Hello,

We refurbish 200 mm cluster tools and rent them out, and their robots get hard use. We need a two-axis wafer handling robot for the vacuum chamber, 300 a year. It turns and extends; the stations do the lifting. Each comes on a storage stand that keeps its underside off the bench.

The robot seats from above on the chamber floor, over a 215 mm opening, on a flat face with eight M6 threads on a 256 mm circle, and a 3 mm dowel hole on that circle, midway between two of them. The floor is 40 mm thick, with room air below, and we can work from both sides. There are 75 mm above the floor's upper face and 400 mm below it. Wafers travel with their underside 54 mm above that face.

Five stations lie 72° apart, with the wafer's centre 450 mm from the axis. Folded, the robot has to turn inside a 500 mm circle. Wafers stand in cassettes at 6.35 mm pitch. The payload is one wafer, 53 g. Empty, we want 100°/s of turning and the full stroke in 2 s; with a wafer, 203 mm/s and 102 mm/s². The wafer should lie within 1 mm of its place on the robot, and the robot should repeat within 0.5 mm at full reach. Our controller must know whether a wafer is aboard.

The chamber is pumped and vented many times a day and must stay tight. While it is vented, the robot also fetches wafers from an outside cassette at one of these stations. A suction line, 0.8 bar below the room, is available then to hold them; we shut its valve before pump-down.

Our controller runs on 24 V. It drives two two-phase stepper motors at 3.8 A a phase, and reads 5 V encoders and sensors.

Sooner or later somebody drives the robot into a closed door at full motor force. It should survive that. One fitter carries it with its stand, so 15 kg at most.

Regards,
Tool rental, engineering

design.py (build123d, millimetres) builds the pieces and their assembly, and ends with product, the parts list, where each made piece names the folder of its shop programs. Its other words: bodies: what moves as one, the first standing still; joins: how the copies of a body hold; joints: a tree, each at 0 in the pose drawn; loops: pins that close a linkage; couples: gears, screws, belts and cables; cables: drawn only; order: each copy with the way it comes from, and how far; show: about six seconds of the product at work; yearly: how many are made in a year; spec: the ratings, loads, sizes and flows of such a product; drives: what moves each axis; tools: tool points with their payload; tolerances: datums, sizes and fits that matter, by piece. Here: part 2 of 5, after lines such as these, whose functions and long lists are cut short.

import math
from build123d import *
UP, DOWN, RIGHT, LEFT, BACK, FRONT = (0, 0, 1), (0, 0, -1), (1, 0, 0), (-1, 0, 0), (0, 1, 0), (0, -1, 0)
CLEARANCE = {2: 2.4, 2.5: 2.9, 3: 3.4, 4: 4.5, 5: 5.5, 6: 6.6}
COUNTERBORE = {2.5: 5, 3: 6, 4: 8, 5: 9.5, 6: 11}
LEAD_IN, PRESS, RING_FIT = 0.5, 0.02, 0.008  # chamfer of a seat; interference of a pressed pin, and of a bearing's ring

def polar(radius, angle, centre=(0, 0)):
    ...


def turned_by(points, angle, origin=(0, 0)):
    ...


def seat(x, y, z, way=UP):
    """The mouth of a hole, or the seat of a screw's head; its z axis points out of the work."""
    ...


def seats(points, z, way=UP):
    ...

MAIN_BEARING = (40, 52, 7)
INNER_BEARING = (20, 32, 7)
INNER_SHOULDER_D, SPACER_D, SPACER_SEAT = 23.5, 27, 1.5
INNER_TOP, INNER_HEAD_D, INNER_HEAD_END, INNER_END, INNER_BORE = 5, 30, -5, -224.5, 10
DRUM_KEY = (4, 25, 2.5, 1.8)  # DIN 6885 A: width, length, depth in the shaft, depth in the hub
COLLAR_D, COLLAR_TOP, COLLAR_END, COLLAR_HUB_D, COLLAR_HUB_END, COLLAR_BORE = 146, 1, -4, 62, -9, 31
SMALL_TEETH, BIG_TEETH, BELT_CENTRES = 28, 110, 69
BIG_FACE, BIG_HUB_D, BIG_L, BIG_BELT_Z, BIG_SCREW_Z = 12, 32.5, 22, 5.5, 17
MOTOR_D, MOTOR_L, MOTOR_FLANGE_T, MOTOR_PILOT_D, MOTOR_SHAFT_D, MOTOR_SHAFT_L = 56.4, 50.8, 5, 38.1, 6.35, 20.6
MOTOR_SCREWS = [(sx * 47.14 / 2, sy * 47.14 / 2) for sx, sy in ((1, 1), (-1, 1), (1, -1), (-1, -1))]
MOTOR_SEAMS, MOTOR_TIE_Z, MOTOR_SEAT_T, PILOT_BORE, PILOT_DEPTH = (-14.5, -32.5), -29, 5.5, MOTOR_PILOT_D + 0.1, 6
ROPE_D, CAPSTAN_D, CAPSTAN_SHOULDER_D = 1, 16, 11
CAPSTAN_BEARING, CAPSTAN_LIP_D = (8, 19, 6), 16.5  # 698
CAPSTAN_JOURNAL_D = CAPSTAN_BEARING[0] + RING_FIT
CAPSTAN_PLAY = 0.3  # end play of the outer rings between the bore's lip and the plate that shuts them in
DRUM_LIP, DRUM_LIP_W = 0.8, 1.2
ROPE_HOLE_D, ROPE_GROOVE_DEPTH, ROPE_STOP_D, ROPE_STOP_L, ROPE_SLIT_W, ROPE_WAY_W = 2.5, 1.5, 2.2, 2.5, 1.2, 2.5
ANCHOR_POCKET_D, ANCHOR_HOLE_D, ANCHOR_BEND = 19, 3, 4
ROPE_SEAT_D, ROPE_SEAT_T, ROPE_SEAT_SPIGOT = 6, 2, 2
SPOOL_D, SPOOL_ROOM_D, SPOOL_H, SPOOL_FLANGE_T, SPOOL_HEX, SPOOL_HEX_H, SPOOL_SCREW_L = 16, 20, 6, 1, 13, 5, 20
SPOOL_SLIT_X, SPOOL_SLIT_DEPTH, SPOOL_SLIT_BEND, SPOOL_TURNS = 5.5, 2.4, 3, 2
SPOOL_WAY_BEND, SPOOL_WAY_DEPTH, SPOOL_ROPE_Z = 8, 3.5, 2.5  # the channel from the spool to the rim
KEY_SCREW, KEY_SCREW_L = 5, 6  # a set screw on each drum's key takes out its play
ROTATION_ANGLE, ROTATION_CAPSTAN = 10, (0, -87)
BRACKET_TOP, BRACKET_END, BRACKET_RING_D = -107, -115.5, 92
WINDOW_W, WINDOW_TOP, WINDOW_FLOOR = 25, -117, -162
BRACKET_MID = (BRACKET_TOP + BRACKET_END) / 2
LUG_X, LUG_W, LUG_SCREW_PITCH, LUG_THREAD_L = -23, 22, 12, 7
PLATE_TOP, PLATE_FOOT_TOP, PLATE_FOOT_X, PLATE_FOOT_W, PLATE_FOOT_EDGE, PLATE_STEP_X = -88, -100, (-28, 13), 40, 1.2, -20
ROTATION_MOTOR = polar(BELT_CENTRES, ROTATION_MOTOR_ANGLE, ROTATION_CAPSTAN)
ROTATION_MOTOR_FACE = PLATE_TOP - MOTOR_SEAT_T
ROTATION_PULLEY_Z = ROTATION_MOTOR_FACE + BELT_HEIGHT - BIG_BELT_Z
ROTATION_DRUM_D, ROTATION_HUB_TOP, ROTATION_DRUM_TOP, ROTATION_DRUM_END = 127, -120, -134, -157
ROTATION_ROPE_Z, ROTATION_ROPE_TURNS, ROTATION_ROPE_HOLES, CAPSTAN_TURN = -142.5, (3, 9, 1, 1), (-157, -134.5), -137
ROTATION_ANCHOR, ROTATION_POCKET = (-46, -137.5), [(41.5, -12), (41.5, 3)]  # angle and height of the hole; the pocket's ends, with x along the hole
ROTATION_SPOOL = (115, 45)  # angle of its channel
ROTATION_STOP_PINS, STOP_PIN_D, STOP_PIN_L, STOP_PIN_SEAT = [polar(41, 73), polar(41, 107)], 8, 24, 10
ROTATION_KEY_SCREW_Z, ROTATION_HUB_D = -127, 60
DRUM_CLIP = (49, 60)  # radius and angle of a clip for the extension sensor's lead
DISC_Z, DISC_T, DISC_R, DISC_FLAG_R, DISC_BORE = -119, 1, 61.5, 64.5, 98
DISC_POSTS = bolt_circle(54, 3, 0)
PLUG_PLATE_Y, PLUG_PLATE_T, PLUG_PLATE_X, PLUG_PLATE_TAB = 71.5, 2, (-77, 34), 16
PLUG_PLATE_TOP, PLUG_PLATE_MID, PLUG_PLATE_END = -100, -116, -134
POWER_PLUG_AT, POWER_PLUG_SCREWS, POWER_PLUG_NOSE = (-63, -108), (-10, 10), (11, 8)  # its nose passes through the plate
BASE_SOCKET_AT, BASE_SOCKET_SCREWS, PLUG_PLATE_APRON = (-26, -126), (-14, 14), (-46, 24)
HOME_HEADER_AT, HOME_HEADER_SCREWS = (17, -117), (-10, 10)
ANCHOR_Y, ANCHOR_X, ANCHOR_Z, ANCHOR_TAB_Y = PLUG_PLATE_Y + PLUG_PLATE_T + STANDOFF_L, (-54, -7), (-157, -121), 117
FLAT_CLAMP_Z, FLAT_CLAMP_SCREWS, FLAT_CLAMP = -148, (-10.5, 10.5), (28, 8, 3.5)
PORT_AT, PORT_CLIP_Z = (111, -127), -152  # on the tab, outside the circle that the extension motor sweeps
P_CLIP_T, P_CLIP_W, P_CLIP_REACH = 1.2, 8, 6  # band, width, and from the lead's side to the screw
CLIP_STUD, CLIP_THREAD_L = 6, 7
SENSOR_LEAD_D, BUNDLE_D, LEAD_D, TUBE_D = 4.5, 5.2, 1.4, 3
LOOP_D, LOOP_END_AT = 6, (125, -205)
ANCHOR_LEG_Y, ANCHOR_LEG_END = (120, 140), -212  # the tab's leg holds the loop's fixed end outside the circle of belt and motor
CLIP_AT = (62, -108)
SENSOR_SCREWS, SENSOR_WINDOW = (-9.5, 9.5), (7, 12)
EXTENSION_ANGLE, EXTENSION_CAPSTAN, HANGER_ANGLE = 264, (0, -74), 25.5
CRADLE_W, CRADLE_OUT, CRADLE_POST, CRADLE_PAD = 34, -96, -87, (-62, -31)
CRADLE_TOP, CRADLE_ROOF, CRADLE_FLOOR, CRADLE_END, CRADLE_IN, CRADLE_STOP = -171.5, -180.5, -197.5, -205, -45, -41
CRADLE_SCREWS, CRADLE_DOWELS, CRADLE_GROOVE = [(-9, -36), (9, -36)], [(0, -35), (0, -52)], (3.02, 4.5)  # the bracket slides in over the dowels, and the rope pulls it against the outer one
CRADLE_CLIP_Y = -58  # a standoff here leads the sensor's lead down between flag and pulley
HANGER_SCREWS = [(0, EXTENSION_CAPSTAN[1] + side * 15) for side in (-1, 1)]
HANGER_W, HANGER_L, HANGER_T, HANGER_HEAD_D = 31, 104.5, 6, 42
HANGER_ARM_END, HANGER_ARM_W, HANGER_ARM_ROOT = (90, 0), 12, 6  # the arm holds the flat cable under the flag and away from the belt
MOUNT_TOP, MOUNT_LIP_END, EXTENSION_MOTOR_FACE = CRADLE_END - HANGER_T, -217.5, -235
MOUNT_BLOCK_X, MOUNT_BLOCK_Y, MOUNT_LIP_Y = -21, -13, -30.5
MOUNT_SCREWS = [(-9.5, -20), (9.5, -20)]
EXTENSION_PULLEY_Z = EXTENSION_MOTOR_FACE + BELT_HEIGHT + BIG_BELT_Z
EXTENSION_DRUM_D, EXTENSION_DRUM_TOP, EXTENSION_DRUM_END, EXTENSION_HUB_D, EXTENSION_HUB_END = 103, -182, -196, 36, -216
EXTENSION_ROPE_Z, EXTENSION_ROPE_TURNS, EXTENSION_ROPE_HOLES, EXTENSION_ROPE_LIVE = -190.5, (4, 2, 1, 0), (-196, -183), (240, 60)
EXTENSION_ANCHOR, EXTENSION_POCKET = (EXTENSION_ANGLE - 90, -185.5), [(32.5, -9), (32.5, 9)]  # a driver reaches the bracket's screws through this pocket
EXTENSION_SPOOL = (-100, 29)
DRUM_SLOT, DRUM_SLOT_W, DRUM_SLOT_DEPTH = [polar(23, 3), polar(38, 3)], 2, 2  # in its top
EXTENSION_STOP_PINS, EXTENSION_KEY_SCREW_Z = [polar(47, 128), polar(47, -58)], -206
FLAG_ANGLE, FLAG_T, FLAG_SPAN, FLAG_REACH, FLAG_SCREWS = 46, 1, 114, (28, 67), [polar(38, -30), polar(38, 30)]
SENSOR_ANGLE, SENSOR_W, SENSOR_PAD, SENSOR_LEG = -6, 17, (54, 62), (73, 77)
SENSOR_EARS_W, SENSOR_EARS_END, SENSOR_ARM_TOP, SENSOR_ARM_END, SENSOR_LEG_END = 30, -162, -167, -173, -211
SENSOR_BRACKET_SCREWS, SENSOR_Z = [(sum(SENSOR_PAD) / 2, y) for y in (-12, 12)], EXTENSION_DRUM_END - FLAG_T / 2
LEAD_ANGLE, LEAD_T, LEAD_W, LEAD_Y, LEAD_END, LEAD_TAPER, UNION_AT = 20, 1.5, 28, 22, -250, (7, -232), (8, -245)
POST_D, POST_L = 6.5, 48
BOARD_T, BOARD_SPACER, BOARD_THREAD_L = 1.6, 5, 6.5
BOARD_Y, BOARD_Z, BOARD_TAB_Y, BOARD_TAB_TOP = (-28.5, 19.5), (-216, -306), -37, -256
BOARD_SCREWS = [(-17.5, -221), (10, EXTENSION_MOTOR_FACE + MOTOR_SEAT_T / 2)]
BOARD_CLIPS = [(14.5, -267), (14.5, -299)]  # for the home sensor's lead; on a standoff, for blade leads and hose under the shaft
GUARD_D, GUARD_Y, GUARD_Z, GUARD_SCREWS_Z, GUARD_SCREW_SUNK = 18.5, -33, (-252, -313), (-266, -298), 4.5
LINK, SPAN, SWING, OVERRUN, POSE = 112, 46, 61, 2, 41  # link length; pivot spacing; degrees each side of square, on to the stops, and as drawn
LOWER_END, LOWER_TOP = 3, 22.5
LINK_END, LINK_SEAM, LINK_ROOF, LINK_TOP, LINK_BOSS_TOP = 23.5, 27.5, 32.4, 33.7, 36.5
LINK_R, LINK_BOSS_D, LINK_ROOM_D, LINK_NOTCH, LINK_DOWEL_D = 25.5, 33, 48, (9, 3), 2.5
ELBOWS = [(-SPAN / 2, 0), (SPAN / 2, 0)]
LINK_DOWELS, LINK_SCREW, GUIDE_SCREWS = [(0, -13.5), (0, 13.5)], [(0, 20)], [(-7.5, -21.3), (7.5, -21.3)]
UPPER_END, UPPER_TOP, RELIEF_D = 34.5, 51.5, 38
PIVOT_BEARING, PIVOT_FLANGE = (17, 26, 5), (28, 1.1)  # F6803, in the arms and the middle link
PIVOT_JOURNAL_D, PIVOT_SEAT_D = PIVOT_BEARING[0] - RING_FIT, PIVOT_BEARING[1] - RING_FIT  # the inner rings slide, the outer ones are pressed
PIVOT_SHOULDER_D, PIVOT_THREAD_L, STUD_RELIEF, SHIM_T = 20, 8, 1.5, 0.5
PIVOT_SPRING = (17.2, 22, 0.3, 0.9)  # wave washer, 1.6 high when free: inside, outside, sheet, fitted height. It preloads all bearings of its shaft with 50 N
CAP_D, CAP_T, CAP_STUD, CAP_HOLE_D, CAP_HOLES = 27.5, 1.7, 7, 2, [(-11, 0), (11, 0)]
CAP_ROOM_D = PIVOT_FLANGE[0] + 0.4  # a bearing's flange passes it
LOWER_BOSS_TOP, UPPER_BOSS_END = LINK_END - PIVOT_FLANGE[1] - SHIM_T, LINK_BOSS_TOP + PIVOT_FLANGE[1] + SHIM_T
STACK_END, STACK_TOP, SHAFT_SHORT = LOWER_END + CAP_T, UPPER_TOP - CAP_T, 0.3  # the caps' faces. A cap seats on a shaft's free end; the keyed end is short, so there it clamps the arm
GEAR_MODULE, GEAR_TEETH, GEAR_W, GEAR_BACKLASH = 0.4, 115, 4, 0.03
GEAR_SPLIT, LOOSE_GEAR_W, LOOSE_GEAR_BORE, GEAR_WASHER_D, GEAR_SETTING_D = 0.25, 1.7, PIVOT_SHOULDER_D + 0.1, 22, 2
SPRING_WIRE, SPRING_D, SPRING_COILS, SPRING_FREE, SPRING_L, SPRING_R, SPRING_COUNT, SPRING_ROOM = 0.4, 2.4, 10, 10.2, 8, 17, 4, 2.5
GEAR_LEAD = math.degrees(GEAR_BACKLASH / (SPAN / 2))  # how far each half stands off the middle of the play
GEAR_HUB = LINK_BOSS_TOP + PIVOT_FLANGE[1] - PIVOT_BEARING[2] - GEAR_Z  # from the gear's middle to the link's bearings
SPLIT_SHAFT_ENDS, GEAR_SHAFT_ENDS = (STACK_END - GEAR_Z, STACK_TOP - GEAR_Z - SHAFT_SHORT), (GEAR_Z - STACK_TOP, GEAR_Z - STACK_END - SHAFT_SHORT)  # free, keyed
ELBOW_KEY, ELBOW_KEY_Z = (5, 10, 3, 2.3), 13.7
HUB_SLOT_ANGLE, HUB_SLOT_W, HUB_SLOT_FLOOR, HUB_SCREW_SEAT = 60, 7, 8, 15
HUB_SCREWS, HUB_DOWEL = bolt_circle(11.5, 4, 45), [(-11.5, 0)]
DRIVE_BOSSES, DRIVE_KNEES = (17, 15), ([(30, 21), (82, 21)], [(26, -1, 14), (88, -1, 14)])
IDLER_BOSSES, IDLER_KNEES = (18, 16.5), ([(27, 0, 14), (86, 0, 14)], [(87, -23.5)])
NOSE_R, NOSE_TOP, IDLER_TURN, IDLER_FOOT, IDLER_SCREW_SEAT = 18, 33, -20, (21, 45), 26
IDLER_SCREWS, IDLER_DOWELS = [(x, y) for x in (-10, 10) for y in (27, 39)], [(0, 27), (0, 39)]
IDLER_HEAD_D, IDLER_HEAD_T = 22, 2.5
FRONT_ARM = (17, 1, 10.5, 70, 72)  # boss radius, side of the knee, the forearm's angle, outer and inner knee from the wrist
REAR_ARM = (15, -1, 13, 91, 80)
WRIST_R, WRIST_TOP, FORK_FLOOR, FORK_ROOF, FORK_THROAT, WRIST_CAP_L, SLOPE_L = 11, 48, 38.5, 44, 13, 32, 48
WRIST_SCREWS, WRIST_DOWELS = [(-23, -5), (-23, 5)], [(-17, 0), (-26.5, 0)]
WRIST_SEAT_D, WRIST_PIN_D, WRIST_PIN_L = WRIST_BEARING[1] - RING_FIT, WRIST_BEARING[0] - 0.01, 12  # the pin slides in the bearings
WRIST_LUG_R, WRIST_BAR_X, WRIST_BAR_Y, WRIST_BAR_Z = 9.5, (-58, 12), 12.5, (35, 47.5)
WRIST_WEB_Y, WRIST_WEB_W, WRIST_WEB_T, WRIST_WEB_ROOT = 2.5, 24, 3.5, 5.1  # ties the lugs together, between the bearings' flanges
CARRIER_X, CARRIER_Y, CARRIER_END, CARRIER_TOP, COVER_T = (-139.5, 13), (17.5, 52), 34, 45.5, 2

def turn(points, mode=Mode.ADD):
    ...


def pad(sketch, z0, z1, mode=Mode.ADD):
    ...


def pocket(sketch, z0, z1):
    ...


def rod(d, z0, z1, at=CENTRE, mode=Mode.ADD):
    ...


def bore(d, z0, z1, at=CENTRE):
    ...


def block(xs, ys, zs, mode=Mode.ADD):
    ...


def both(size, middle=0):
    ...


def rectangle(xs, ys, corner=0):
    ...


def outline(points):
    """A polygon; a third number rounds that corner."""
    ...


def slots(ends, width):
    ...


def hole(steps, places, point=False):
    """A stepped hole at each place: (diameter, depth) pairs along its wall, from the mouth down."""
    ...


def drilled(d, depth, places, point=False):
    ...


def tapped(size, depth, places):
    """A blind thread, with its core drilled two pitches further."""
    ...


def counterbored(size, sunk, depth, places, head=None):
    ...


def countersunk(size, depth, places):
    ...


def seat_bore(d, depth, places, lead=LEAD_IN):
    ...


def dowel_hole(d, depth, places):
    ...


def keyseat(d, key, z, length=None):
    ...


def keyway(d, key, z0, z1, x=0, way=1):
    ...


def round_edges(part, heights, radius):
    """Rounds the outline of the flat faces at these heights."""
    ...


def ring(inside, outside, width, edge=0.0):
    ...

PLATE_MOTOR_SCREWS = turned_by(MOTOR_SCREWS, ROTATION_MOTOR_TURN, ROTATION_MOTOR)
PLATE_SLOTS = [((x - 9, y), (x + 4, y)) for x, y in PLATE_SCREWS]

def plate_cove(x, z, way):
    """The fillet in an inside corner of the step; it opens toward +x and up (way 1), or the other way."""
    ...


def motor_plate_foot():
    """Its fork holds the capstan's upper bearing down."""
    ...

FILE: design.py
def motor_plate_casting():
    front, back = both(PLATE_FOOT_W, ROTATION_CAPSTAN[1])
    with BuildPart() as casting:
        with BuildSketch() as plan:
            with Locations(ROTATION_MOTOR):
                Circle(30)
            add(slots([(ROTATION_MOTOR, screw) for screw in PLATE_MOTOR_SCREWS], 9.5))
            add(outline([polar(27, -70, ROTATION_MOTOR), (PLATE_FOOT_X[0], front), (PLATE_STEP_X, front, 2), (PLATE_STEP_X, back, 2), (PLATE_FOOT_X[0], back), polar(27, 30, ROTATION_MOTOR)]))
            fillet([v for v in plan.vertices() if abs(math.dist((v.X, v.Y), ROTATION_MOTOR) - 30) < 0.01 and v.Y != ROTATION_MOTOR[1]], 4)
        pad(plan.sketch, ROTATION_MOTOR_FACE, PLATE_TOP)
        round_edges(casting, [PLATE_TOP], 1.5)
        pad(outline([(PLATE_FOOT_X[0], front), (PLATE_STEP_X, front, 2), (PLATE_STEP_X, back, 2), (PLATE_FOOT_X[0], back)]), BRACKET_TOP, ROTATION_MOTOR_FACE)
        add(motor_plate_foot())
        add(plate_cove(PLATE_STEP_X, PLATE_FOOT_TOP, 1))
    return casting.part


def make_motor_plate():
    with BuildPart() as plate:
        add(motor_plate_casting())
        seat_bore(PILOT_BORE, MOTOR_SEAT_T, [seat(*ROTATION_MOTOR, ROTATION_MOTOR_FACE, DOWN)])
        bore(4, ROTATION_MOTOR_FACE, PLATE_TOP, PLATE_MOTOR_SCREWS)
        pocket(slots(PLATE_SLOTS, CLEARANCE[5]), BRACKET_TOP, PLATE_FOOT_TOP)
    return plate.part


FLAT_DEPTH, FLAT_L = 0.5, 7
ROTATION_CAPSTAN_Z = (WINDOW_FLOOR - CAPSTAN_BEARING[2], WINDOW_FLOOR, BRACKET_TOP - CAPSTAN_PLAY - CAPSTAN_BEARING[2], ROTATION_PULLEY_Z + BIG_L)
EXTENSION_CAPSTAN_Z = (CRADLE_ROOF + CAPSTAN_BEARING[2], CRADLE_ROOF, CRADLE_END + CAPSTAN_BEARING[2], EXTENSION_PULLEY_Z - BIG_L)


def rope_groove(heights, cross_holes):
    """Size, middle and length of the groove between the cross holes, as for a keyseat."""
    return (ROPE_HOLE_D, None, ROPE_GROOVE_DEPTH), abs(sum(cross_holes) / 2 - heights[0]), cross_holes[1] - cross_holes[0] + ROPE_HOLE_D


def capstan(heights, cross_holes):
    """From its short journal up to the pulley. The rope passes one cross hole, the groove under its coils and the other hole, so it can't creep."""
    _, low, high, end = (abs(z - heights[0]) for z in heights)
    journal, shoulder, barrel = CAPSTAN_JOURNAL_D / 2, CAPSTAN_SHOULDER_D / 2, CAPSTAN_D / 2
    with BuildPart() as piece:
        turn([(0, 0), (journal, 0, 0.5), (journal, low), (shoulder, low), (shoulder, low + 0.5), (barrel, low + 0.5, 0.3), (barrel, high - 0.5, 0.3), (shoulder, high - 0.5),
              (shoulder, high), (journal, high), (journal, end, 0.5), (0, end)])
        block((journal - FLAT_DEPTH, barrel), both(CAPSTAN_D), both(FLAT_L, end - BIG_L + BIG_SCREW_Z), Mode.SUBTRACT)
        drilled(ROPE_HOLE_D, CAPSTAN_D, [seat(barrel, 0, abs(z - heights[0]), RIGHT) for z in cross_holes])
        keyseat(CAPSTAN_D, *rope_groove(heights, cross_holes))
    return piece.part


def make_rotation_capstan():
    return capstan(ROTATION_CAPSTAN_Z, ROTATION_ROPE_HOLES)


def make_extension_capstan():
    return capstan(EXTENSION_CAPSTAN_Z, EXTENSION_ROPE_HOLES)


def drum_rim(d, top, end):
    r, lip = d / 2, d / 2 + DRUM_LIP
    return [(lip, top, 0.3), (lip, top - DRUM_LIP_W), (r, top - DRUM_LIP_W), (r, end + DRUM_LIP_W), (lip, end + DRUM_LIP_W), (lip, end, 0.3)]


def bend_centre(drum_d, radius, y):
    """Of a bend that runs out into the drum's rim."""
    return math.sqrt((drum_d / 2 - radius + 0.06) ** 2 - y ** 2), y


def anchor_bend(drum_d):
    return bend_centre(drum_d, ANCHOR_BEND, 0.1 - ANCHOR_BEND - ANCHOR_HOLE_D / 2)


def spool_way_bend(drum_d):
    return bend_centre(drum_d, SPOOL_WAY_BEND, SPOOL_WAY_BEND + ROPE_D / 2)


def bearing_of(point):
    return math.degrees(math.atan2(point[1], point[0]))


def spool_centre(spool):
    """Beside its channel, so that the rope's pull tightens the clamp screw."""
    return turned_by([(spool[1], (SPOOL_D + ROPE_D) / 2)], spool[0])[0]


def anchor_pocket(anchor, ends):
    return slots([turned_by(ends, anchor[0])], ANCHOR_POCKET_D)


def anchor_lead_in(drum_d):
    """A round-bottomed groove from the rim into the hole, which lies along x."""
    with BuildPart() as groove:
        with BuildSketch(Plane.XZ):
            with Locations((2 * ANCHOR_BEND, 0)):
                SlotOverall(2 * ANCHOR_BEND, ROPE_WAY_W)
        revolve(axis=Axis.Z, revolution_arc=90)
        split(bisect_by=Plane.XZ.offset(anchor_bend(drum_d)[1]))
    return groove.part


def spool_way(drum_d, spool):
    """The channel's plan: straight from the spool, and round a bend on to the rim."""
    centre, radius = spool_way_bend(drum_d), SPOOL_WAY_BEND + ROPE_WAY_W / 2
    with BuildSketch() as plan:
        with BuildLine(mode=Mode.PRIVATE) as middle:
            bend = CenterArc(centre, radius, -90, 90 + bearing_of(centre))
            Line((spool[1], centre[1] - radius), bend @ 0)
        SlotArc(middle.wire(), ROPE_WAY_W)
    return Rot(0, 0, spool[0]) * plan.sketch


def rope_anchors(drum_d, top, end, anchor, ends, spool):
    """The pocket, hole and lead-in for the rope's upper end, and the room and channel of the spool for its lower end."""
    frame = Location((0, 0, anchor[1]), (0, 0, anchor[0]))
    pocket(anchor_pocket(anchor, ends), end, top)
    drilled(ANCHOR_HOLE_D, drum_d / 2 - ends[0][0], [frame * seat(drum_d / 2, 0, 0, RIGHT)])
    add(frame * Pos(*anchor_bend(drum_d)) * anchor_lead_in(drum_d), mode=Mode.SUBTRACT)
    bore(SPOOL_ROOM_D, end, end + SPOOL_H, [spool_centre(spool)])
    pocket(spool_way(drum_d, spool), end, end + SPOOL_WAY_DEPTH)
    tapped(5, 9, seats([spool_centre(spool)], end + SPOOL_H, DOWN))


def rope_seat_blank():
    inside, head, spigot = ROPE_SLIT_W / 2, ROPE_SEAT_D / 2, (ANCHOR_HOLE_D + PRESS) / 2
    with BuildPart() as blank:
        turn([(inside, ROPE_SEAT_T), (head, ROPE_SEAT_T), (head, 0), (spigot, 0), (spigot, -ROPE_SEAT_SPIGOT, 0.3), (inside, -ROPE_SEAT_SPIGOT)])
    return blank.part


def make_rope_seat():
    with BuildPart() as ferrule:
        add(rope_seat_blank())
        block((0, ROPE_SEAT_D), both(ROPE_SLIT_W), (-ROPE_SEAT_SPIGOT, ROPE_SEAT_T), Mode.SUBTRACT)
    return ferrule.part


SPOOL_SLIT_FLOOR, SPOOL_SLIT_WALL = SPOOL_H - SPOOL_SLIT_DEPTH, SPOOL_SLIT_X - ROPE_SLIT_W / 2
SPOOL_SLIT_END = math.degrees(math.acos((SPOOL_SLIT_WALL - SPOOL_SLIT_BEND) / (SPOOL_D / 2 - SPOOL_SLIT_BEND)))  # where the slit has bent on to the barrel


def make_rope_adjuster():
    """The spool. The rope's stop drops into a notch in its end, which the drum then covers."""
    r = SPOOL_D / 2
    with BuildPart() as spool:
        with BuildSketch(Plane.XY.offset(-SPOOL_HEX_H)):
            RegularPolygon(SPOOL_HEX / 2, 6, major_radius=False)
        extrude(amount=SPOOL_HEX_H)
        rod(SPOOL_ROOM_D - 0.2, 0, SPOOL_FLANGE_T)
        rod(SPOOL_D, SPOOL_FLANGE_T, SPOOL_SLIT_FLOOR)
        with BuildSketch(Plane.XY.offset(SPOOL_SLIT_FLOOR)) as land:
            Circle(r)
            add(rectangle((SPOOL_SLIT_X - 1.7, SPOOL_D), (-ROPE_STOP_L - 0.2, 0), 0.6), mode=Mode.SUBTRACT)
            add(rectangle(both(ROPE_SLIT_W, SPOOL_SLIT_X), (-1, r)), mode=Mode.SUBTRACT)
            fillet(land.vertices().sort_by_distance((SPOOL_SLIT_WALL, r - 1, 0))[0], SPOOL_SLIT_BEND)
        extrude(amount=SPOOL_SLIT_DEPTH)
        bore(CLEARANCE[5], -SPOOL_HEX_H, SPOOL_H)
    return spool.part


KEY_SCREW_MOUTHS = [seat(-ROTATION_HUB_D / 2, 0, ROTATION_KEY_SCREW_Z, LEFT), seat(EXTENSION_HUB_D / 2, 0, EXTENSION_KEY_SCREW_Z, RIGHT)]
KEY_SCREW_HOLE_L = 12
CRADLE_DRUM_SCREWS, CRADLE_DRUM_DOWELS = turned_by(CRADLE_SCREWS, EXTENSION_ANGLE), turned_by(CRADLE_DOWELS, EXTENSION_ANGLE)
DRUM_M3_SCREWS = [*turned_by(SENSOR_BRACKET_SCREWS, SENSOR_ANGLE), polar(*DRUM_CLIP)]

def make_rotation_drum():
    r, hub = MAIN_BEARING[0] / 2 + 0.01, ROTATION_HUB_D / 2
    with BuildPart() as drum:
        turn([(r, ROTATION_HUB_TOP, 0.5), (hub, ROTATION_HUB_TOP, 0.5), (hub, ROTATION_DRUM_TOP), *drum_rim(ROTATION_DRUM_D, ROTATION_DRUM_TOP, ROTATION_DRUM_END), (r, ROTATION_DRUM_END, 0.5)])
        keyway(2 * r, DRUM_KEY, ROTATION_DRUM_END, ROTATION_HUB_TOP, way=-1)
        drilled(KEY_SCREW, KEY_SCREW_HOLE_L, KEY_SCREW_MOUTHS[:1])
        rope_anchors(ROTATION_DRUM_D, ROTATION_DRUM_TOP, ROTATION_DRUM_END, ROTATION_ANCHOR, ROTATION_POCKET, ROTATION_SPOOL)
        tapped(3, 5.5, seats(DISC_POSTS, ROTATION_DRUM_TOP))
        dowel_hole(STOP_PIN_D - PRESS, STOP_PIN_SEAT, seats(ROTATION_STOP_PINS, ROTATION_DRUM_TOP))
        tapped(5, 12, seats(CRADLE_DRUM_SCREWS, ROTATION_DRUM_END, DOWN))
        dowel_hole(3 - PRESS, 4, seats(CRADLE_DRUM_DOWELS, ROTATION_DRUM_END, DOWN))
        tapped(3, CLIP_THREAD_L, seats(DRUM_M3_SCREWS, ROTATION_DRUM_END, DOWN))
    return drum.part


def make_home_disc():
    with BuildPart() as disc:
        with BuildSketch():
            Circle(DISC_R)
            with BuildLine():
                flag = CenterArc((0, 0), DISC_FLAG_R, 177, 180)
                Line(flag @ 0, flag @ 1)
            make_face()
            Circle(DISC_BORE / 2, mode=Mode.SUBTRACT)
        extrude(amount=DISC_T)
        bore(CLEARANCE[3], 0, DISC_T, DISC_POSTS)
    return disc.part


def bent_corner(t, inside):
    """A quarter ring about the origin, in the first quadrant."""
    with BuildSketch() as corner:
        Circle(inside + t)
        Circle(inside, mode=Mode.SUBTRACT)
        Rectangle(inside + t, inside + t, align=Align.MIN, mode=Mode.INTERSECT)
    return corner.sketch


ROTATION_SENSOR_Z = DISC_Z + DISC_T / 2
PLUG_PLATE_HOLES = [*[(x, BRACKET_MID) for x in both(LUG_SCREW_PITCH, LUG_X)], *[(POWER_PLUG_AT[0] + x, POWER_PLUG_AT[1]) for x in POWER_PLUG_SCREWS],
                    *[(0, ROTATION_SENSOR_Z + z) for z in SENSOR_SCREWS], *[(BASE_SOCKET_AT[0] + x, BASE_SOCKET_AT[1]) for x in BASE_SOCKET_SCREWS]]
HOME_HEADER_HOLES = [(HOME_HEADER_AT[0], HOME_HEADER_AT[1] + z) for z in HOME_HEADER_SCREWS]
PLUG_PLATE_BEND_X = PLUG_PLATE_X[1] - 2 * PLUG_PLATE_T


def plug_plate_face():
    """The flat part of the plate: x, height."""
    left, right = PLUG_PLATE_X[0], PLUG_PLATE_BEND_X
    with BuildSketch() as face:
        apron = [(x, z, 2) for x, heights in zip(PLUG_PLATE_APRON, ((PLUG_PLATE_MID, PLUG_PLATE_END), (PLUG_PLATE_END, PLUG_PLATE_MID))) for z in heights]
        add(outline([(left, PLUG_PLATE_TOP, 2), (left, PLUG_PLATE_MID, 2), *apron, (right, PLUG_PLATE_MID), (right, PLUG_PLATE_TOP)]))
        add(rectangle(both(SENSOR_WINDOW[0]), both(SENSOR_WINDOW[1], ROTATION_SENSOR_Z), 1), mode=Mode.SUBTRACT)
        add(rectangle(*[both(POWER_PLUG_NOSE[0] + 0.4, middle) for middle in POWER_PLUG_AT], 1), mode=Mode.SUBTRACT)
        with Locations(*PLUG_PLATE_HOLES, *HOME_HEADER_HOLES):
            Circle(CLEARANCE[3] / 2, mode=Mode.SUBTRACT)
    return face.sketch


def make_plug_plate():
    t = PLUG_PLATE_T
    with BuildPart() as plate:
        extrude(Plane.XZ.offset(-PLUG_PLATE_Y) * plug_plate_face(), t, dir=BACK)
        pad(Pos(PLUG_PLATE_BEND_X, PLUG_PLATE_Y - t) * bent_corner(t, t), PLUG_PLATE_MID, PLUG_PLATE_TOP)
        block((PLUG_PLATE_X[1] - t, PLUG_PLATE_X[1]), (PLUG_PLATE_Y - PLUG_PLATE_TAB, PLUG_PLATE_Y - t), (PLUG_PLATE_MID, PLUG_PLATE_TOP))
        drilled(CLEARANCE[3], t, [seat(PLUG_PLATE_X[1], *CLIP_AT, RIGHT)])
    return plate.part


ANCHOR_BEND_X = ANCHOR_X[0] + 2 * PLUG_PLATE_T
FLAT_CLAMP_HOLES = [(BASE_SOCKET_AT[0] + x, FLAT_CLAMP_Z) for x in FLAT_CLAMP_SCREWS]
PORT_CLIP_AT = (PORT_AT[0] - TUBE_D / 2 - P_CLIP_REACH, PORT_CLIP_Z)
LOOP_CLIP_AT = (LOOP_END_AT[0] + LOOP_D / 2 + P_CLIP_REACH, LOOP_END_AT[1])


def anchor_plate_face():
    """The flat part of the plate: x, height."""
    with BuildSketch() as face:
        add(outline([(ANCHOR_BEND_X, ANCHOR_Z[0]), *[(ANCHOR_X[1], z, 2) for z in ANCHOR_Z], (ANCHOR_BEND_X, ANCHOR_Z[1])]))
        with Locations(*PLUG_PLATE_HOLES[6:], *FLAT_CLAMP_HOLES):
            Circle(CLEARANCE[3] / 2, mode=Mode.SUBTRACT)
    return face.sketch


def anchor_plate_tab():
    """Beyond the bend: y, height."""
    root, (low, top), (near, far) = ANCHOR_Y + 2 * PLUG_PLATE_T, ANCHOR_Z, ANCHOR_LEG_Y
    with BuildSketch() as tab:
        add(outline([(root, top), (root, low), (near, low, 3), (near, ANCHOR_LEG_END, 2), (far, ANCHOR_LEG_END, 2), (far, low, 10), (ANCHOR_TAB_Y, top, 2)]))
        with Locations(PORT_AT, PORT_CLIP_AT, LOOP_CLIP_AT):
            Circle(CLEARANCE[3] / 2, mode=Mode.SUBTRACT)
    return tab.sketch


def make_anchor_plate():
    t = PLUG_PLATE_T
    with BuildPart() as plate:
        extrude(Plane.XZ.offset(-ANCHOR_Y) * anchor_plate_face(), t, dir=BACK)
        pad(Pos(ANCHOR_BEND_X, ANCHOR_Y + 2 * t) * Rot(0, 0, 180) * bent_corner(t, t), *ANCHOR_Z)
        extrude(Plane.YZ.offset(ANCHOR_X[0]) * anchor_plate_tab(), t, dir=RIGHT)
    return plate.part


# Extension drive


def extension_bracket_casting():
    with BuildPart() as casting:
        side = outline([(CRADLE_PAD[1], ROTATION_DRUM_END), (CRADLE_PAD[0], ROTATION_DRUM_END), (CRADLE_PAD[0], CRADLE_TOP, 3), (CRADLE_OUT, CRADLE_TOP, 4), (CRADLE_OUT, CRADLE_END),
                        (CRADLE_STOP, CRADLE_END), (CRADLE_STOP, CRADLE_FLOOR, 1), (CRADLE_POST, CRADLE_FLOOR, 3), (CRADLE_POST, CRADLE_ROOF, 3), (CRADLE_IN, CRADLE_ROOF, 1),
                        (CRADLE_IN, CRADLE_TOP, 1), (CRADLE_PAD[1], CRADLE_TOP, 1)])
        extrude(Plane.YZ * side, CRADLE_W / 2, both=True)
    return casting.part


def cradle_groove():
    return slots([(CRADLE_DOWELS[1], (0, CRADLE_PAD[1]))], CRADLE_GROOVE[0])


CRADLE_CLIP_SEAT = seat(-CRADLE_W / 2, CRADLE_CLIP_Y, (CRADLE_FLOOR + CRADLE_END) / 2, LEFT)


def make_extension_bracket():
    with BuildPart() as bracket:
        add(extension_bracket_casting())
        seat_bore(CAPSTAN_BEARING[1], CRADLE_ROOF + CAPSTAN_BEARING[2] + CAPSTAN_PLAY - CRADLE_END, [seat(*EXTENSION_CAPSTAN, CRADLE_END, DOWN)])
        bore(CAPSTAN_LIP_D, CRADLE_ROOF, CRADLE_TOP, [EXTENSION_CAPSTAN])
        bore(CLEARANCE[5], CRADLE_TOP, ROTATION_DRUM_END, CRADLE_SCREWS)
        pocket(cradle_groove(), ROTATION_DRUM_END - CRADLE_GROOVE[1], ROTATION_DRUM_END)
        tapped(4, 7.5, seats(HANGER_SCREWS[:1], CRADLE_END, DOWN))
        bore(4, CRADLE_END, CRADLE_FLOOR, HANGER_SCREWS[1:])
        tapped(3, CLIP_THREAD_L, [CRADLE_CLIP_SEAT])
    return bracket.part


def on_inner_shaft(angle, *more):
    return angle - INNER_SHAFT_ANGLE, *more


def make_extension_drum():
    r, recess, floor = INNER_BEARING[0] / 2 + 0.01, SPACER_D / 2 + 0.05, EXTENSION_DRUM_TOP - SPACER_SEAT
    with BuildPart() as drum:
        turn([(r, floor, 0.5), (recess, floor), (recess, EXTENSION_DRUM_TOP, 0.3), *drum_rim(EXTENSION_DRUM_D, EXTENSION_DRUM_TOP, EXTENSION_DRUM_END), (EXTENSION_HUB_D / 2, EXTENSION_DRUM_END),
              (EXTENSION_HUB_D / 2, EXTENSION_HUB_END, 0.5), (r, EXTENSION_HUB_END, 0.5)])
        keyway(2 * r, DRUM_KEY, EXTENSION_HUB_END, EXTENSION_DRUM_TOP)
        drilled(KEY_SCREW, KEY_SCREW_HOLE_L, KEY_SCREW_MOUTHS[1:])
        rope_anchors(EXTENSION_DRUM_D, EXTENSION_DRUM_TOP, EXTENSION_DRUM_END, on_inner_shaft(*EXTENSION_ANCHOR), EXTENSION_POCKET, on_inner_shaft(*EXTENSION_SPOOL))
        pocket(slots([turned_by(DRUM_SLOT, -INNER_SHAFT_ANGLE)], DRUM_SLOT_W), EXTENSION_DRUM_TOP - DRUM_SLOT_DEPTH, EXTENSION_DRUM_TOP)
        dowel_hole(4 - PRESS, 8, seats(turned_by(EXTENSION_STOP_PINS, -INNER_SHAFT_ANGLE), EXTENSION_DRUM_END, DOWN))
        tapped(3, 6, seats(turned_by(FLAG_SCREWS, FLAG_ANGLE - INNER_SHAFT_ANGLE), EXTENSION_DRUM_END, DOWN))
    return drum.part


def make_home_flag():
    """A sector: it darkens the sensor from its edge, 15 degrees short of the fold, all the way out."""
    inner, outer = ([polar(r, angle) for angle in (-FLAG_SPAN / 2, 0, FLAG_SPAN / 2)] for r in FLAG_REACH)
    with BuildPart() as flag:
        with BuildSketch() as plan:
            with BuildLine():
                ThreePointArc(*inner)
                ThreePointArc(*outer)
                Line(inner[0], outer[0])
                Line(inner[2], outer[2])
            make_face()
            fillet(plan.vertices(), 1)
        extrude(amount=FLAG_T)
        bore(CLEARANCE[3], 0, FLAG_T, FLAG_SCREWS)
    return flag.part


HANGER_HOLES = turned_by([(x, y - EXTENSION_CAPSTAN[1]) for x, y in HANGER_SCREWS], EXTENSION_ANGLE - HANGER_ANGLE)


def make_hanger():
    with BuildPart() as hanger:
        with BuildSketch() as plan:
            Circle(HANGER_HEAD_D / 2)
            add(outline([(-HANGER_W / 2, 0), (-HANGER_W / 2, -HANGER_L, 5), (HANGER_W / 2, -HANGER_L, 5), (HANGER_W / 2, 0)]))
            fillet(plan.vertices().filter_by_position(Axis.Y, -20, -10), 10)
            add(slots([((0, 0), HANGER_ARM_END)], HANGER_ARM_W))
            fillet(plan.vertices().sort_by_distance((HANGER_HEAD_D / 2, 0, 0))[:2], HANGER_ARM_ROOT)
        pad(plan.sketch, MOUNT_TOP, CRADLE_END)
        bore(CAPSTAN_LIP_D, MOUNT_TOP, CRADLE_END)
        bore(CLEARANCE[4], MOUNT_TOP, CRADLE_END, HANGER_HOLES)
        bore(3, MOUNT_TOP, CRADLE_END, [HANGER_ARM_END])
        pocket(slots([((x, y - BELT_CENTRES - 8), (x, y - BELT_CENTRES + 3)) for x, y in MOUNT_SCREWS], CLEARANCE[5]), MOUNT_TOP, CRADLE_END)
    return hanger.part


BOARD_SEATS = [seat(MOTOR_D / 2, y, z, RIGHT) for y, z in BOARD_SCREWS]


def make_motor_mount():
    half, seat_top = MOTOR_D / 2, EXTENSION_MOTOR_FACE + MOTOR_SEAT_T
    with BuildPart() as mount:
        plate, lip = rectangle(both(MOTOR_D), both(MOTOR_D), 3), rectangle((MOUNT_BLOCK_X, half), (MOUNT_LIP_Y, MOUNT_BLOCK_Y), 3)
        pad(plate, EXTENSION_MOTOR_FACE, seat_top)
        pad(plate & lip, seat_top, MOUNT_LIP_END)
        pad(lip, MOUNT_LIP_END, MOUNT_TOP)
        seat_bore(PILOT_BORE, PILOT_DEPTH, [seat(0, 0, EXTENSION_MOTOR_FACE, DOWN)])
        bore(4, EXTENSION_MOTOR_FACE, seat_top, [MOTOR_SCREWS[k] for k in (0, 1, 3)])
        tapped(4, 7, seats(MOTOR_SCREWS[2:3], EXTENSION_MOTOR_FACE, DOWN))
        tapped(5, 10.5, seats(MOUNT_SCREWS, MOUNT_TOP))
        tapped(3, BOARD_THREAD_L, BOARD_SEATS)
    return mount.part


POST_STUD, POST_FLATS, POST_FLATS_L = 10, 5, 5


def make_motor_post():
    """A long stud in place of one motor screw; the leads are tied to it."""
    with BuildPart() as post:
        turn([(0, POST_STUD), (2, POST_STUD, 0.5), (2, STUD_RELIEF), (1.5, STUD_RELIEF), (1.5, 0), (POST_D / 2, 0), (POST_D / 2, -POST_L, 0.5), (0, -POST_L)])
        for side in (-1, 1):  # spanner flats
            block((side * POST_FLATS / 2, side * POST_D), both(2 * POST_D), (-POST_L, POST_FLATS_L - POST_L), Mode.SUBTRACT)
    return post.part


def make_sensor_bracket():
    with BuildPart() as bracket:
        side = outline([(SENSOR_PAD[0], ROTATION_DRUM_END), (SENSOR_PAD[0], SENSOR_ARM_END), (SENSOR_LEG[0], SENSOR_ARM_END, 3.2), (SENSOR_LEG[0], SENSOR_LEG_END), (SENSOR_LEG[1], SENSOR_LEG_END),
                        (SENSOR_LEG[1], SENSOR_ARM_TOP), (SENSOR_PAD[1], SENSOR_ARM_TOP, 3.2), (SENSOR_PAD[1], ROTATION_DRUM_END)])
        extrude(Plane.XZ * side, SENSOR_W / 2, both=True)
        block(SENSOR_PAD, both(SENSOR_EARS_W), (SENSOR_EARS_END, ROTATION_DRUM_END))
        bore(CLEARANCE[3], SENSOR_EARS_END, ROTATION_DRUM_END, SENSOR_BRACKET_SCREWS)
        extrude(Plane.YZ.offset(SENSOR_LEG[0]) * rectangle(both(SENSOR_WINDOW[0]), both(SENSOR_WINDOW[1], SENSOR_Z), 1.6), 5, dir=RIGHT, mode=Mode.SUBTRACT)
        drilled(3, SENSOR_LEG[1] - SENSOR_LEG[0], [seat(SENSOR_LEG[1], 0, SENSOR_Z + z, RIGHT) for z in SENSOR_SCREWS])
    return bracket.part


def lead_bracket_face():
    with BuildSketch() as face:
        Circle(EXTENSION_HUB_D / 2)
        add(rectangle(both(LEAD_W), (0, LEAD_Y - LEAD_T)))
        Circle(INNER_BEARING[0] / 2 + 0.15, mode=Mode.SUBTRACT)
        add(Rot(0, 0, INNER_SHAFT_ANGLE - LEAD_ANGLE) * rectangle((INNER_BEARING[0] / 2 - 2, 12), both(DRUM_KEY[0] - 0.4)))  # the tab lies in the keyseat
    return face.sketch


def lead_bracket_leg():
    """Under the bend: x, height."""
    (left, right), top = both(LEAD_W), EXTENSION_HUB_END - 2 * LEAD_T
    with BuildSketch() as leg:
        add(outline([(left, top), (left, LEAD_TAPER[1]), (left + LEAD_TAPER[0], LEAD_END), (right, LEAD_END), (right, top)]))
        with Locations(UNION_AT):
            Circle(CLEARANCE[3] / 2, mode=Mode.SUBTRACT)
    return leg.sketch


def make_lead_bracket():
    t, under = LEAD_T, EXTENSION_HUB_END - LEAD_T
    with BuildPart() as bracket:
        pad(lead_bracket_face(), under, EXTENSION_HUB_END)
        extrude(Plane.YZ * Pos(LEAD_Y - t, under - t) * bent_corner(t, t), LEAD_W / 2, both=True)
        extrude(Plane.XZ.offset(-LEAD_Y) * lead_bracket_leg(), t, dir=BACK)
    return bracket.part


BOARD_OUTLINE = [(BOARD_Y[0], BOARD_Z[0]), (BOARD_Y[0], BOARD_TAB_TOP), (BOARD_TAB_Y, BOARD_TAB_TOP), (BOARD_TAB_Y, BOARD_Z[1]), (BOARD_Y[1], BOARD_Z[1]), (BOARD_Y[1], BOARD_Z[0])]
BOARD_HOLES = [*BOARD_SCREWS, *[(GUARD_Y, z) for z in GUARD_SCREWS_Z], *BOARD_CLIPS]


def on_board(points):
    """From y and height beside the motor to the board's own x and y."""
    return [(y, z - BOARD_Z[0]) for y, z in points]


def make_connector_board():
    with BuildPart() as board:
        pad(outline(on_board(BOARD_OUTLINE)), 0, BOARD_T)
        bore(3.2, 0, BOARD_T, on_board(BOARD_HOLES))
    return board.part


GUARD_SLOT_W, GUARD_SLOT_FLOOR = BOARD_T + 0.2, BOARD_TAB_Y - GUARD_Y - 0.2


def make_cable_guard():
    """A round edge on the board, over which the leads slide as the drive turns."""
    r = GUARD_D / 2
    with BuildPart() as guard:
        turn([(0, GUARD_Z[0]), (r, GUARD_Z[0], 1), (r, GUARD_Z[1], 2), (0, GUARD_Z[1])])
        block(both(GUARD_SLOT_W), (GUARD_SLOT_FLOOR, r), GUARD_Z, Mode.SUBTRACT)
        hole([(COUNTERBORE[3], 0), (COUNTERBORE[3], GUARD_SCREW_SUNK), (CLEARANCE[3], GUARD_SCREW_SUNK), (CLEARANCE[3], r), (3, r), (3, GUARD_D)], [seat(r, 0, z, RIGHT) for z in GUARD_SCREWS_Z])
    return guard.part


# Arm

LOWER_ANGLE, UPPER_ANGLE = POSE - 90, 90 - POSE
INNER_SHAFT_ANGLE = LOWER_ANGLE + HUB_SLOT_ANGLE


def tangent(centre, radius, point, side):
    reach = math.dist(centre, point[:2])
    return polar(radius, math.degrees(math.atan2(point[1] - centre[1], point[0] - centre[0]) + side * math.acos(radius / reach)), centre)


def dogleg(bosses, knees):
    """An arm's plan: a boss at each pivot, and the corners of its left and right edge; a third number rounds a corner."""
    (left, right), far = knees, (LINK, 0)
    with BuildSketch() as plan:
        with BuildLine():
            upper = Polyline(tangent((0, 0), bosses[0], left[0], 1), *[p[:2] for p in left], tangent(far, bosses[1], left[-1], -1))
            lower = Polyline(tangent((0, 0), bosses[0], right[0], -1), *[p[:2] for p in right], tangent(far, bosses[1], right[-1], 1))
            ThreePointArc(upper @ 0, (-bosses[0], 0), lower @ 0)
            ThreePointArc(upper @ 1, (LINK + bosses[1], 0), lower @ 1)
        make_face()
        for x, y, *radius in left + right:
            if radius:
                fillet(plan.vertices().sort_by_distance((x, y, 0))[0], radius[0])
    return plan.sketch


def free_pivot(x, z0, z1):
    """One through seat for two flanged bearings, back to back, so that they run in line."""
    flange_t = PIVOT_FLANGE[1]
    bore(CAP_ROOM_D, z0, z0 + flange_t, [(x, 0)])
    bore(CAP_ROOM_D, z1 - flange_t, z1, [(x, 0)])
    seat_bore(PIVOT_SEAT_D, z1 - z0 - 2 * flange_t, [seat(x, 0, z0 + flange_t, DOWN), seat(x, 0, z1 - flange_t)], 0.3)


def make_drive_arm():
    with BuildPart() as arm:
        pad(dogleg(DRIVE_BOSSES, DRIVE_KNEES), LOWER_END, LOWER_TOP)
        seat_bore(INNER_HEAD_D, INNER_TOP - LOWER_END, [seat(0, 0, LOWER_END, DOWN)], 0.3)
        bore(INNER_BORE, LOWER_END, LOWER_TOP)
        pocket(slots([((0, 0), polar(30, HUB_SLOT_ANGLE))], HUB_SLOT_W), HUB_SLOT_FLOOR, LOWER_TOP)
        counterbored(3, LOWER_TOP - HUB_SCREW_SEAT, LOWER_TOP - LOWER_END, seats(turned_by(HUB_SCREWS, HUB_SLOT_ANGLE), LOWER_TOP))
        dowel_hole(3, 4.5, seats(turned_by(HUB_DOWEL, HUB_SLOT_ANGLE), INNER_TOP, DOWN))
        bore(CAP_ROOM_D, LOWER_END, STACK_END, [(LINK, 0)])
        bore(RELIEF_D, LOWER_BOSS_TOP, LOWER_TOP, [(LINK, 0)])
        seat_bore(PIVOT_BEARING[0], LOWER_BOSS_TOP - STACK_END, [seat(LINK, 0, LOWER_BOSS_TOP)], 0.3)
        keyway(PIVOT_BEARING[0], ELBOW_KEY, LOWER_END, LOWER_TOP, LINK, -1)
    return arm.part


def make_idler_arm():
    floor = STACK_END + PIVOT_SPRING[3]
    with BuildPart() as arm:
        pad(dogleg(IDLER_BOSSES, IDLER_KNEES), LOWER_END, LOWER_TOP)
        for x, relief in ((0, CAP_ROOM_D), (LINK, RELIEF_D)):
            bore(CAP_ROOM_D, LOWER_END, floor, [(x, 0)])
            bore(relief, LOWER_BOSS_TOP, LOWER_TOP, [(x, 0)])
            free_pivot(x, floor, LOWER_BOSS_TOP)
    return arm.part


def make_idler_bracket():
    with BuildPart() as bracket:
        foot = [(-NOSE_R, IDLER_FOOT[1], 4), (NOSE_R, IDLER_FOOT[1], 4)]
        pad(outline([*foot, (NOSE_R, IDLER_FOOT[0]), (-NOSE_R, IDLER_FOOT[0])]), COLLAR_TOP, LINK_END)
        pad(outline([*foot, (NOSE_R, 0), (-NOSE_R, 0)]), LINK_END, NOSE_TOP)
        rod(2 * NOSE_R, LINK_END, NOSE_TOP)
        rod(PIVOT_SHOULDER_D, LOWER_BOSS_TOP, LINK_END)  # meets the inner ring alone
        bore(IDLER_HEAD_D + 0.4, NOSE_TOP - IDLER_HEAD_T, NOSE_TOP)
        seat_bore(PIVOT_BEARING[0], NOSE_TOP - LOWER_BOSS_TOP, [seat(0, 0, NOSE_TOP - IDLER_HEAD_T)], 0.3)
        counterbored(4, NOSE_TOP - IDLER_SCREW_SEAT, NOSE_TOP - COLLAR_TOP, seats(IDLER_SCREWS, NOSE_TOP))
        dowel_hole(3, 4.5, seats(IDLER_DOWELS, COLLAR_TOP, DOWN))
    return bracket.part


def make_idler_pin():
    r, land, under = PIVOT_JOURNAL_D / 2, PIVOT_BEARING[0] / 2 + PRESS, NOSE_TOP - IDLER_HEAD_T
    with BuildPart() as pin:
        turn([(0, NOSE_TOP), (IDLER_HEAD_D / 2, NOSE_TOP, 0.4), (IDLER_HEAD_D / 2, under), (land, under), (land, LINK_END + 0.5), (r, LINK_END), (r, STACK_END, 0.3), (0, STACK_END)])
        tapped(4, PIVOT_THREAD_L, [seat(0, 0, STACK_END, DOWN)])
    return pin.part


def make_pivot_cap():
    """Its stud screws into the pivot's end, and its face holds the wave washer or the keyed arm."""
    with BuildPart() as cap:
        turn([(0, CAP_T), (CAP_D / 2, CAP_T, 0.3), (CAP_D / 2, 0), (1.5, 0), (1.5, -STUD_RELIEF), (2, -STUD_RELIEF), (2, -CAP_STUD, 0.5), (0, -CAP_STUD)])
        bore(CAP_HOLE_D, 0, CAP_T, CAP_HOLES)  # for a pin spanner, and vents the boss
    return cap.part


def gear_outline():
    pitch = GEAR_MODULE * GEAR_TEETH / 2
    base, tip, root = pitch * math.cos(math.radians(20)), pitch + GEAR_MODULE, pitch - 1.25 * GEAR_MODULE

    def involute(r):
        return math.degrees(math.tan(math.acos(base / r)) - math.acos(base / r))

    def half(r):
        return 90 / GEAR_TEETH - math.degrees(GEAR_BACKLASH / 2 / pitch) + involute(pitch) - involute(r)

    edges, step = [], 360 / GEAR_TEETH
    for k in range(GEAR_TEETH):
        rise, fall = ([polar(r, k * step + side * half(r)) for r in (root, pitch, tip)] for side in (-1, 1))
        edges += [Edge.make_three_point_arc(*rise), Edge.make_three_point_arc(rise[2], polar(tip, k * step), fall[2]), Edge.make_three_point_arc(*fall[::-1]),
                  Edge.make_three_point_arc(fall[0], polar(root, (k + 0.5) * step), polar(root, (k + 1) * step - half(root)))]
    return Face(Wire(edges))

GEAR_TIP_D = GEAR_MODULE * (GEAR_TEETH + 2)
SPRING_PLACES = [Rot(0, 0, 360 * (k + 0.5) / SPRING_COUNT) * Pos(0, -SPRING_R) for k in range(SPRING_COUNT)]


def gear_shaft_blank(ends=GEAR_SHAFT_ENDS, top=GEAR_W / 2, shoulder=GEAR_HUB):
    """Keyed end up. The hub meets the bearing on that side, and leaves the other free to follow the wave washer."""
    (free, keyed), r, hub = ends, PIVOT_JOURNAL_D / 2, PIVOT_SHOULDER_D / 2
    with BuildPart() as blank:
        turn([(0, keyed), (r, keyed, 0.3), (r, shoulder), (hub, shoulder), (hub, top), (GEAR_TIP_D / 2, top),
              (GEAR_TIP_D / 2, -GEAR_W / 2), (hub, -GEAR_W / 2), (hub, SHAFT_SHORT - GEAR_HUB), (r, SHAFT_SHORT - GEAR_HUB), (r, free, 0.3), (0, free)])
        tapped(4, PIVOT_THREAD_L, [seat(0, 0, keyed), seat(0, 0, free, DOWN)])
        keyseat(PIVOT_BEARING[0], ELBOW_KEY, ELBOW_KEY_Z)
    return blank.part


def gear_teeth(z0, z1):
    with BuildSketch(mode=Mode.PRIVATE) as gaps:
        Circle(LINK_ROOM_D / 2)
        add(gear_outline(), mode=Mode.SUBTRACT)
    pocket(gaps.sketch, z0, z1)


def make_gear_shaft():
    with BuildPart() as shaft:
        add(gear_shaft_blank())
        gear_teeth(*both(GEAR_W))
    return shaft.part


def spring_pockets(way, angle=0):
    """Each takes half a spring at its free length, and has a flat seat at one end: ahead (way 1) or behind (-1)."""
    end, relief = way * SPRING_L / 2, way * (SPRING_L / 2 - 0.8)
    with BuildSketch(mode=Mode.PRIVATE) as room:
        add(rectangle((end - way * (SPRING_FREE + 1), relief), both(SPRING_ROOM), 0.8))
        add(slots([((relief, -1.5), (relief, 1.5))], 1.6))
    with BuildSketch(mode=Mode.PRIVATE) as rooms:
        with Locations(*[Rot(0, 0, angle) * place for place in SPRING_PLACES]):
            add(room.sketch)
    return rooms.sketch


def split_gear_blank():
    with BuildPart() as blank:
        add(gear_shaft_blank(SPLIT_SHAFT_ENDS, GEAR_SPLIT, GEAR_HUB - SHIM_T))
        pocket(spring_pockets(1), GEAR_SPLIT - SPRING_ROOM / 2, GEAR_SPLIT)
        bore(GEAR_SETTING_D, -GEAR_W / 2, GEAR_SPLIT, [(SPRING_R, 0)])  # a pin through both halves holds them wound up until they mesh
    return blank.part


def make_split_gear_shaft():
    with BuildPart() as shaft:
        add(split_gear_blank())
        gear_teeth(-GEAR_W / 2, GEAR_SPLIT)
    return shaft.part


def loose_gear_blank():
    with BuildPart() as blank:
        rod(GEAR_TIP_D, 0, LOOSE_GEAR_W)
        seat_bore(LOOSE_GEAR_BORE, LOOSE_GEAR_W, [seat(0, 0, 0, DOWN)], 0.3)
        pocket(spring_pockets(-1, 2 * GEAR_LEAD), 0, SPRING_ROOM / 2)
        bore(GEAR_SETTING_D, 0, LOOSE_GEAR_W, [(SPRING_R, 0)])
    return blank.part


def make_loose_gear():
    with BuildPart() as wheel:
        add(loose_gear_blank())
        gear_teeth(0, LOOSE_GEAR_W)
    return wheel.part


def make_gear_spring():
    return ring(SPRING_D - 2 * SPRING_WIRE, SPRING_D, SPRING_L)


def link_plan():
    with BuildSketch() as plan:
        SlotCenterToCenter(SPAN, 2 * LINK_R)
        add(rectangle(both(LINK_NOTCH[0]), both(2 * LINK_NOTCH[1], -LINK_R), 2.1), mode=Mode.SUBTRACT)
    return plan.sketch


def make_link_case():
    with BuildPart() as case:
        pad(link_plan(), LINK_SEAM, LINK_TOP)
        rod(LINK_BOSS_D, LINK_TOP, LINK_BOSS_TOP, ELBOWS)
        bore(LINK_ROOM_D, LINK_SEAM, LINK_ROOF, ELBOWS)
        block(both(SPAN), both(18), (LINK_SEAM, LINK_ROOF), Mode.SUBTRACT)
        seat_bore(PIVOT_SEAT_D, LINK_BOSS_TOP - LINK_ROOF, seats(ELBOWS, LINK_BOSS_TOP), 0.3)
        bore(LINK_DOWEL_D, LINK_SEAM, LINK_TOP, LINK_DOWELS)
        bore(CLEARANCE[2.5], LINK_SEAM, LINK_TOP, GUIDE_SCREWS)
        countersunk(3, LINK_TOP - LINK_SEAM, seats(LINK_SCREW, LINK_TOP))
    return case.part


def make_link_lid():
    with BuildPart() as lid:
        pad(link_plan(), LINK_END, LINK_SEAM)
        seat_bore(PIVOT_SEAT_D, LINK_SEAM - LINK_END, seats(ELBOWS, LINK_END, DOWN), 0.3)
        bore(LINK_DOWEL_D - PRESS, LINK_END, LINK_SEAM, LINK_DOWELS)
        bore(CLEARANCE[2.5], LINK_END, LINK_SEAM, GUIDE_SCREWS)
        bore(3, LINK_END, LINK_SEAM, LINK_SCREW)
    return lid.part


def forearm_angle(arm):
    return -arm[1] * arm[2]


def at_wrist(arm):
    """The wrist of an upper arm, with x along its forearm."""
    return Location((LINK, 0, 0), (0, 0, forearm_angle(arm)))


def upper_arm(arm):
    boss, side, _, outer, inner = arm
    knee, crook = turned_by([(-outer, side * WRIST_R), (-inner, -side * WRIST_R)], forearm_angle(arm), (LINK, 0))
    wrist, wide = at_wrist(arm), both(80)
    with BuildPart() as piece:
        pad(dogleg((boss, WRIST_R), ([knee], [(*crook, 14)])[::side]), UPPER_END, UPPER_TOP)
        bore(RELIEF_D, UPPER_END, UPPER_BOSS_END)
        side_view = outline([(-WRIST_CAP_L - SLOPE_L, UPPER_TOP), (-WRIST_CAP_L, WRIST_TOP), (-WRIST_CAP_L, FORK_ROOF), (-FORK_THROAT, FORK_ROOF), (-FORK_THROAT, FORK_FLOOR),
                             (2 * WRIST_R, FORK_FLOOR), (2 * WRIST_R, UPPER_TOP)])
        extrude(wrist * (Plane.XZ * side_view), wide[1], both=True, mode=Mode.SUBTRACT)
        seat_bore(WRIST_SEAT_D, FORK_FLOOR - UPPER_END, [seat(LINK, 0, FORK_FLOOR)], 0.3)
        tapped(3, 6, [wrist * s for s in seats(WRIST_SCREWS, FORK_ROOF)])
        dowel_hole(3 - PRESS, 4.5, [wrist * s for s in seats(WRIST_DOWELS, FORK_ROOF)])
    return piece.part


def make_front_upper_arm():
    with BuildPart() as arm:
        add(upper_arm(FRONT_ARM))
        bore(CAP_ROOM_D, STACK_TOP, UPPER_TOP)
        seat_bore(PIVOT_BEARING[0], STACK_TOP - UPPER_BOSS_END, [seat(0, 0, UPPER_BOSS_END, DOWN)], 0.3)
        keyway(PIVOT_BEARING[0], ELBOW_KEY, UPPER_END, UPPER_TOP, 0, -1)
    return arm.part


def make_rear_upper_arm():
    with BuildPart() as arm:
        add(upper_arm(REAR_ARM))
        bore(CAP_ROOM_D, STACK_TOP - PIVOT_SPRING[3], UPPER_TOP)
        free_pivot(0, UPPER_BOSS_END, STACK_TOP - PIVOT_SPRING[3])
    return arm.part


def make_wrist_cap():
    with BuildPart() as cap:
        block((0.1 - WRIST_CAP_L, 0), both(2 * WRIST_R), (FORK_ROOF, WRIST_TOP))
        rod(2 * WRIST_R, FORK_ROOF, WRIST_TOP)
        seat_bore(WRIST_SEAT_D, WRIST_TOP - FORK_ROOF, [seat(0, 0, FORK_ROOF, DOWN)], 0.3)
        countersunk(3, WRIST_TOP - FORK_ROOF, seats(WRIST_SCREWS, WRIST_TOP))
        seat_bore(3, WRIST_TOP - FORK_ROOF, seats(WRIST_DOWELS, FORK_ROOF, DOWN), 0.3)
    return cap.part


def wrist_web(width):
    with BuildSketch() as plan:
        add(rectangle(WRIST_BAR_X, (WRIST_BAR_Y, CARRIER_Y[0])))
        add(rectangle(both(width, -SPAN / 2), (WRIST_WEB_Y, CARRIER_Y[0])))
        fillet(plan.vertices().sort_by_distance((-SPAN / 2, WRIST_BAR_Y, 0))[:2], 3.1)
    return plan.sketch
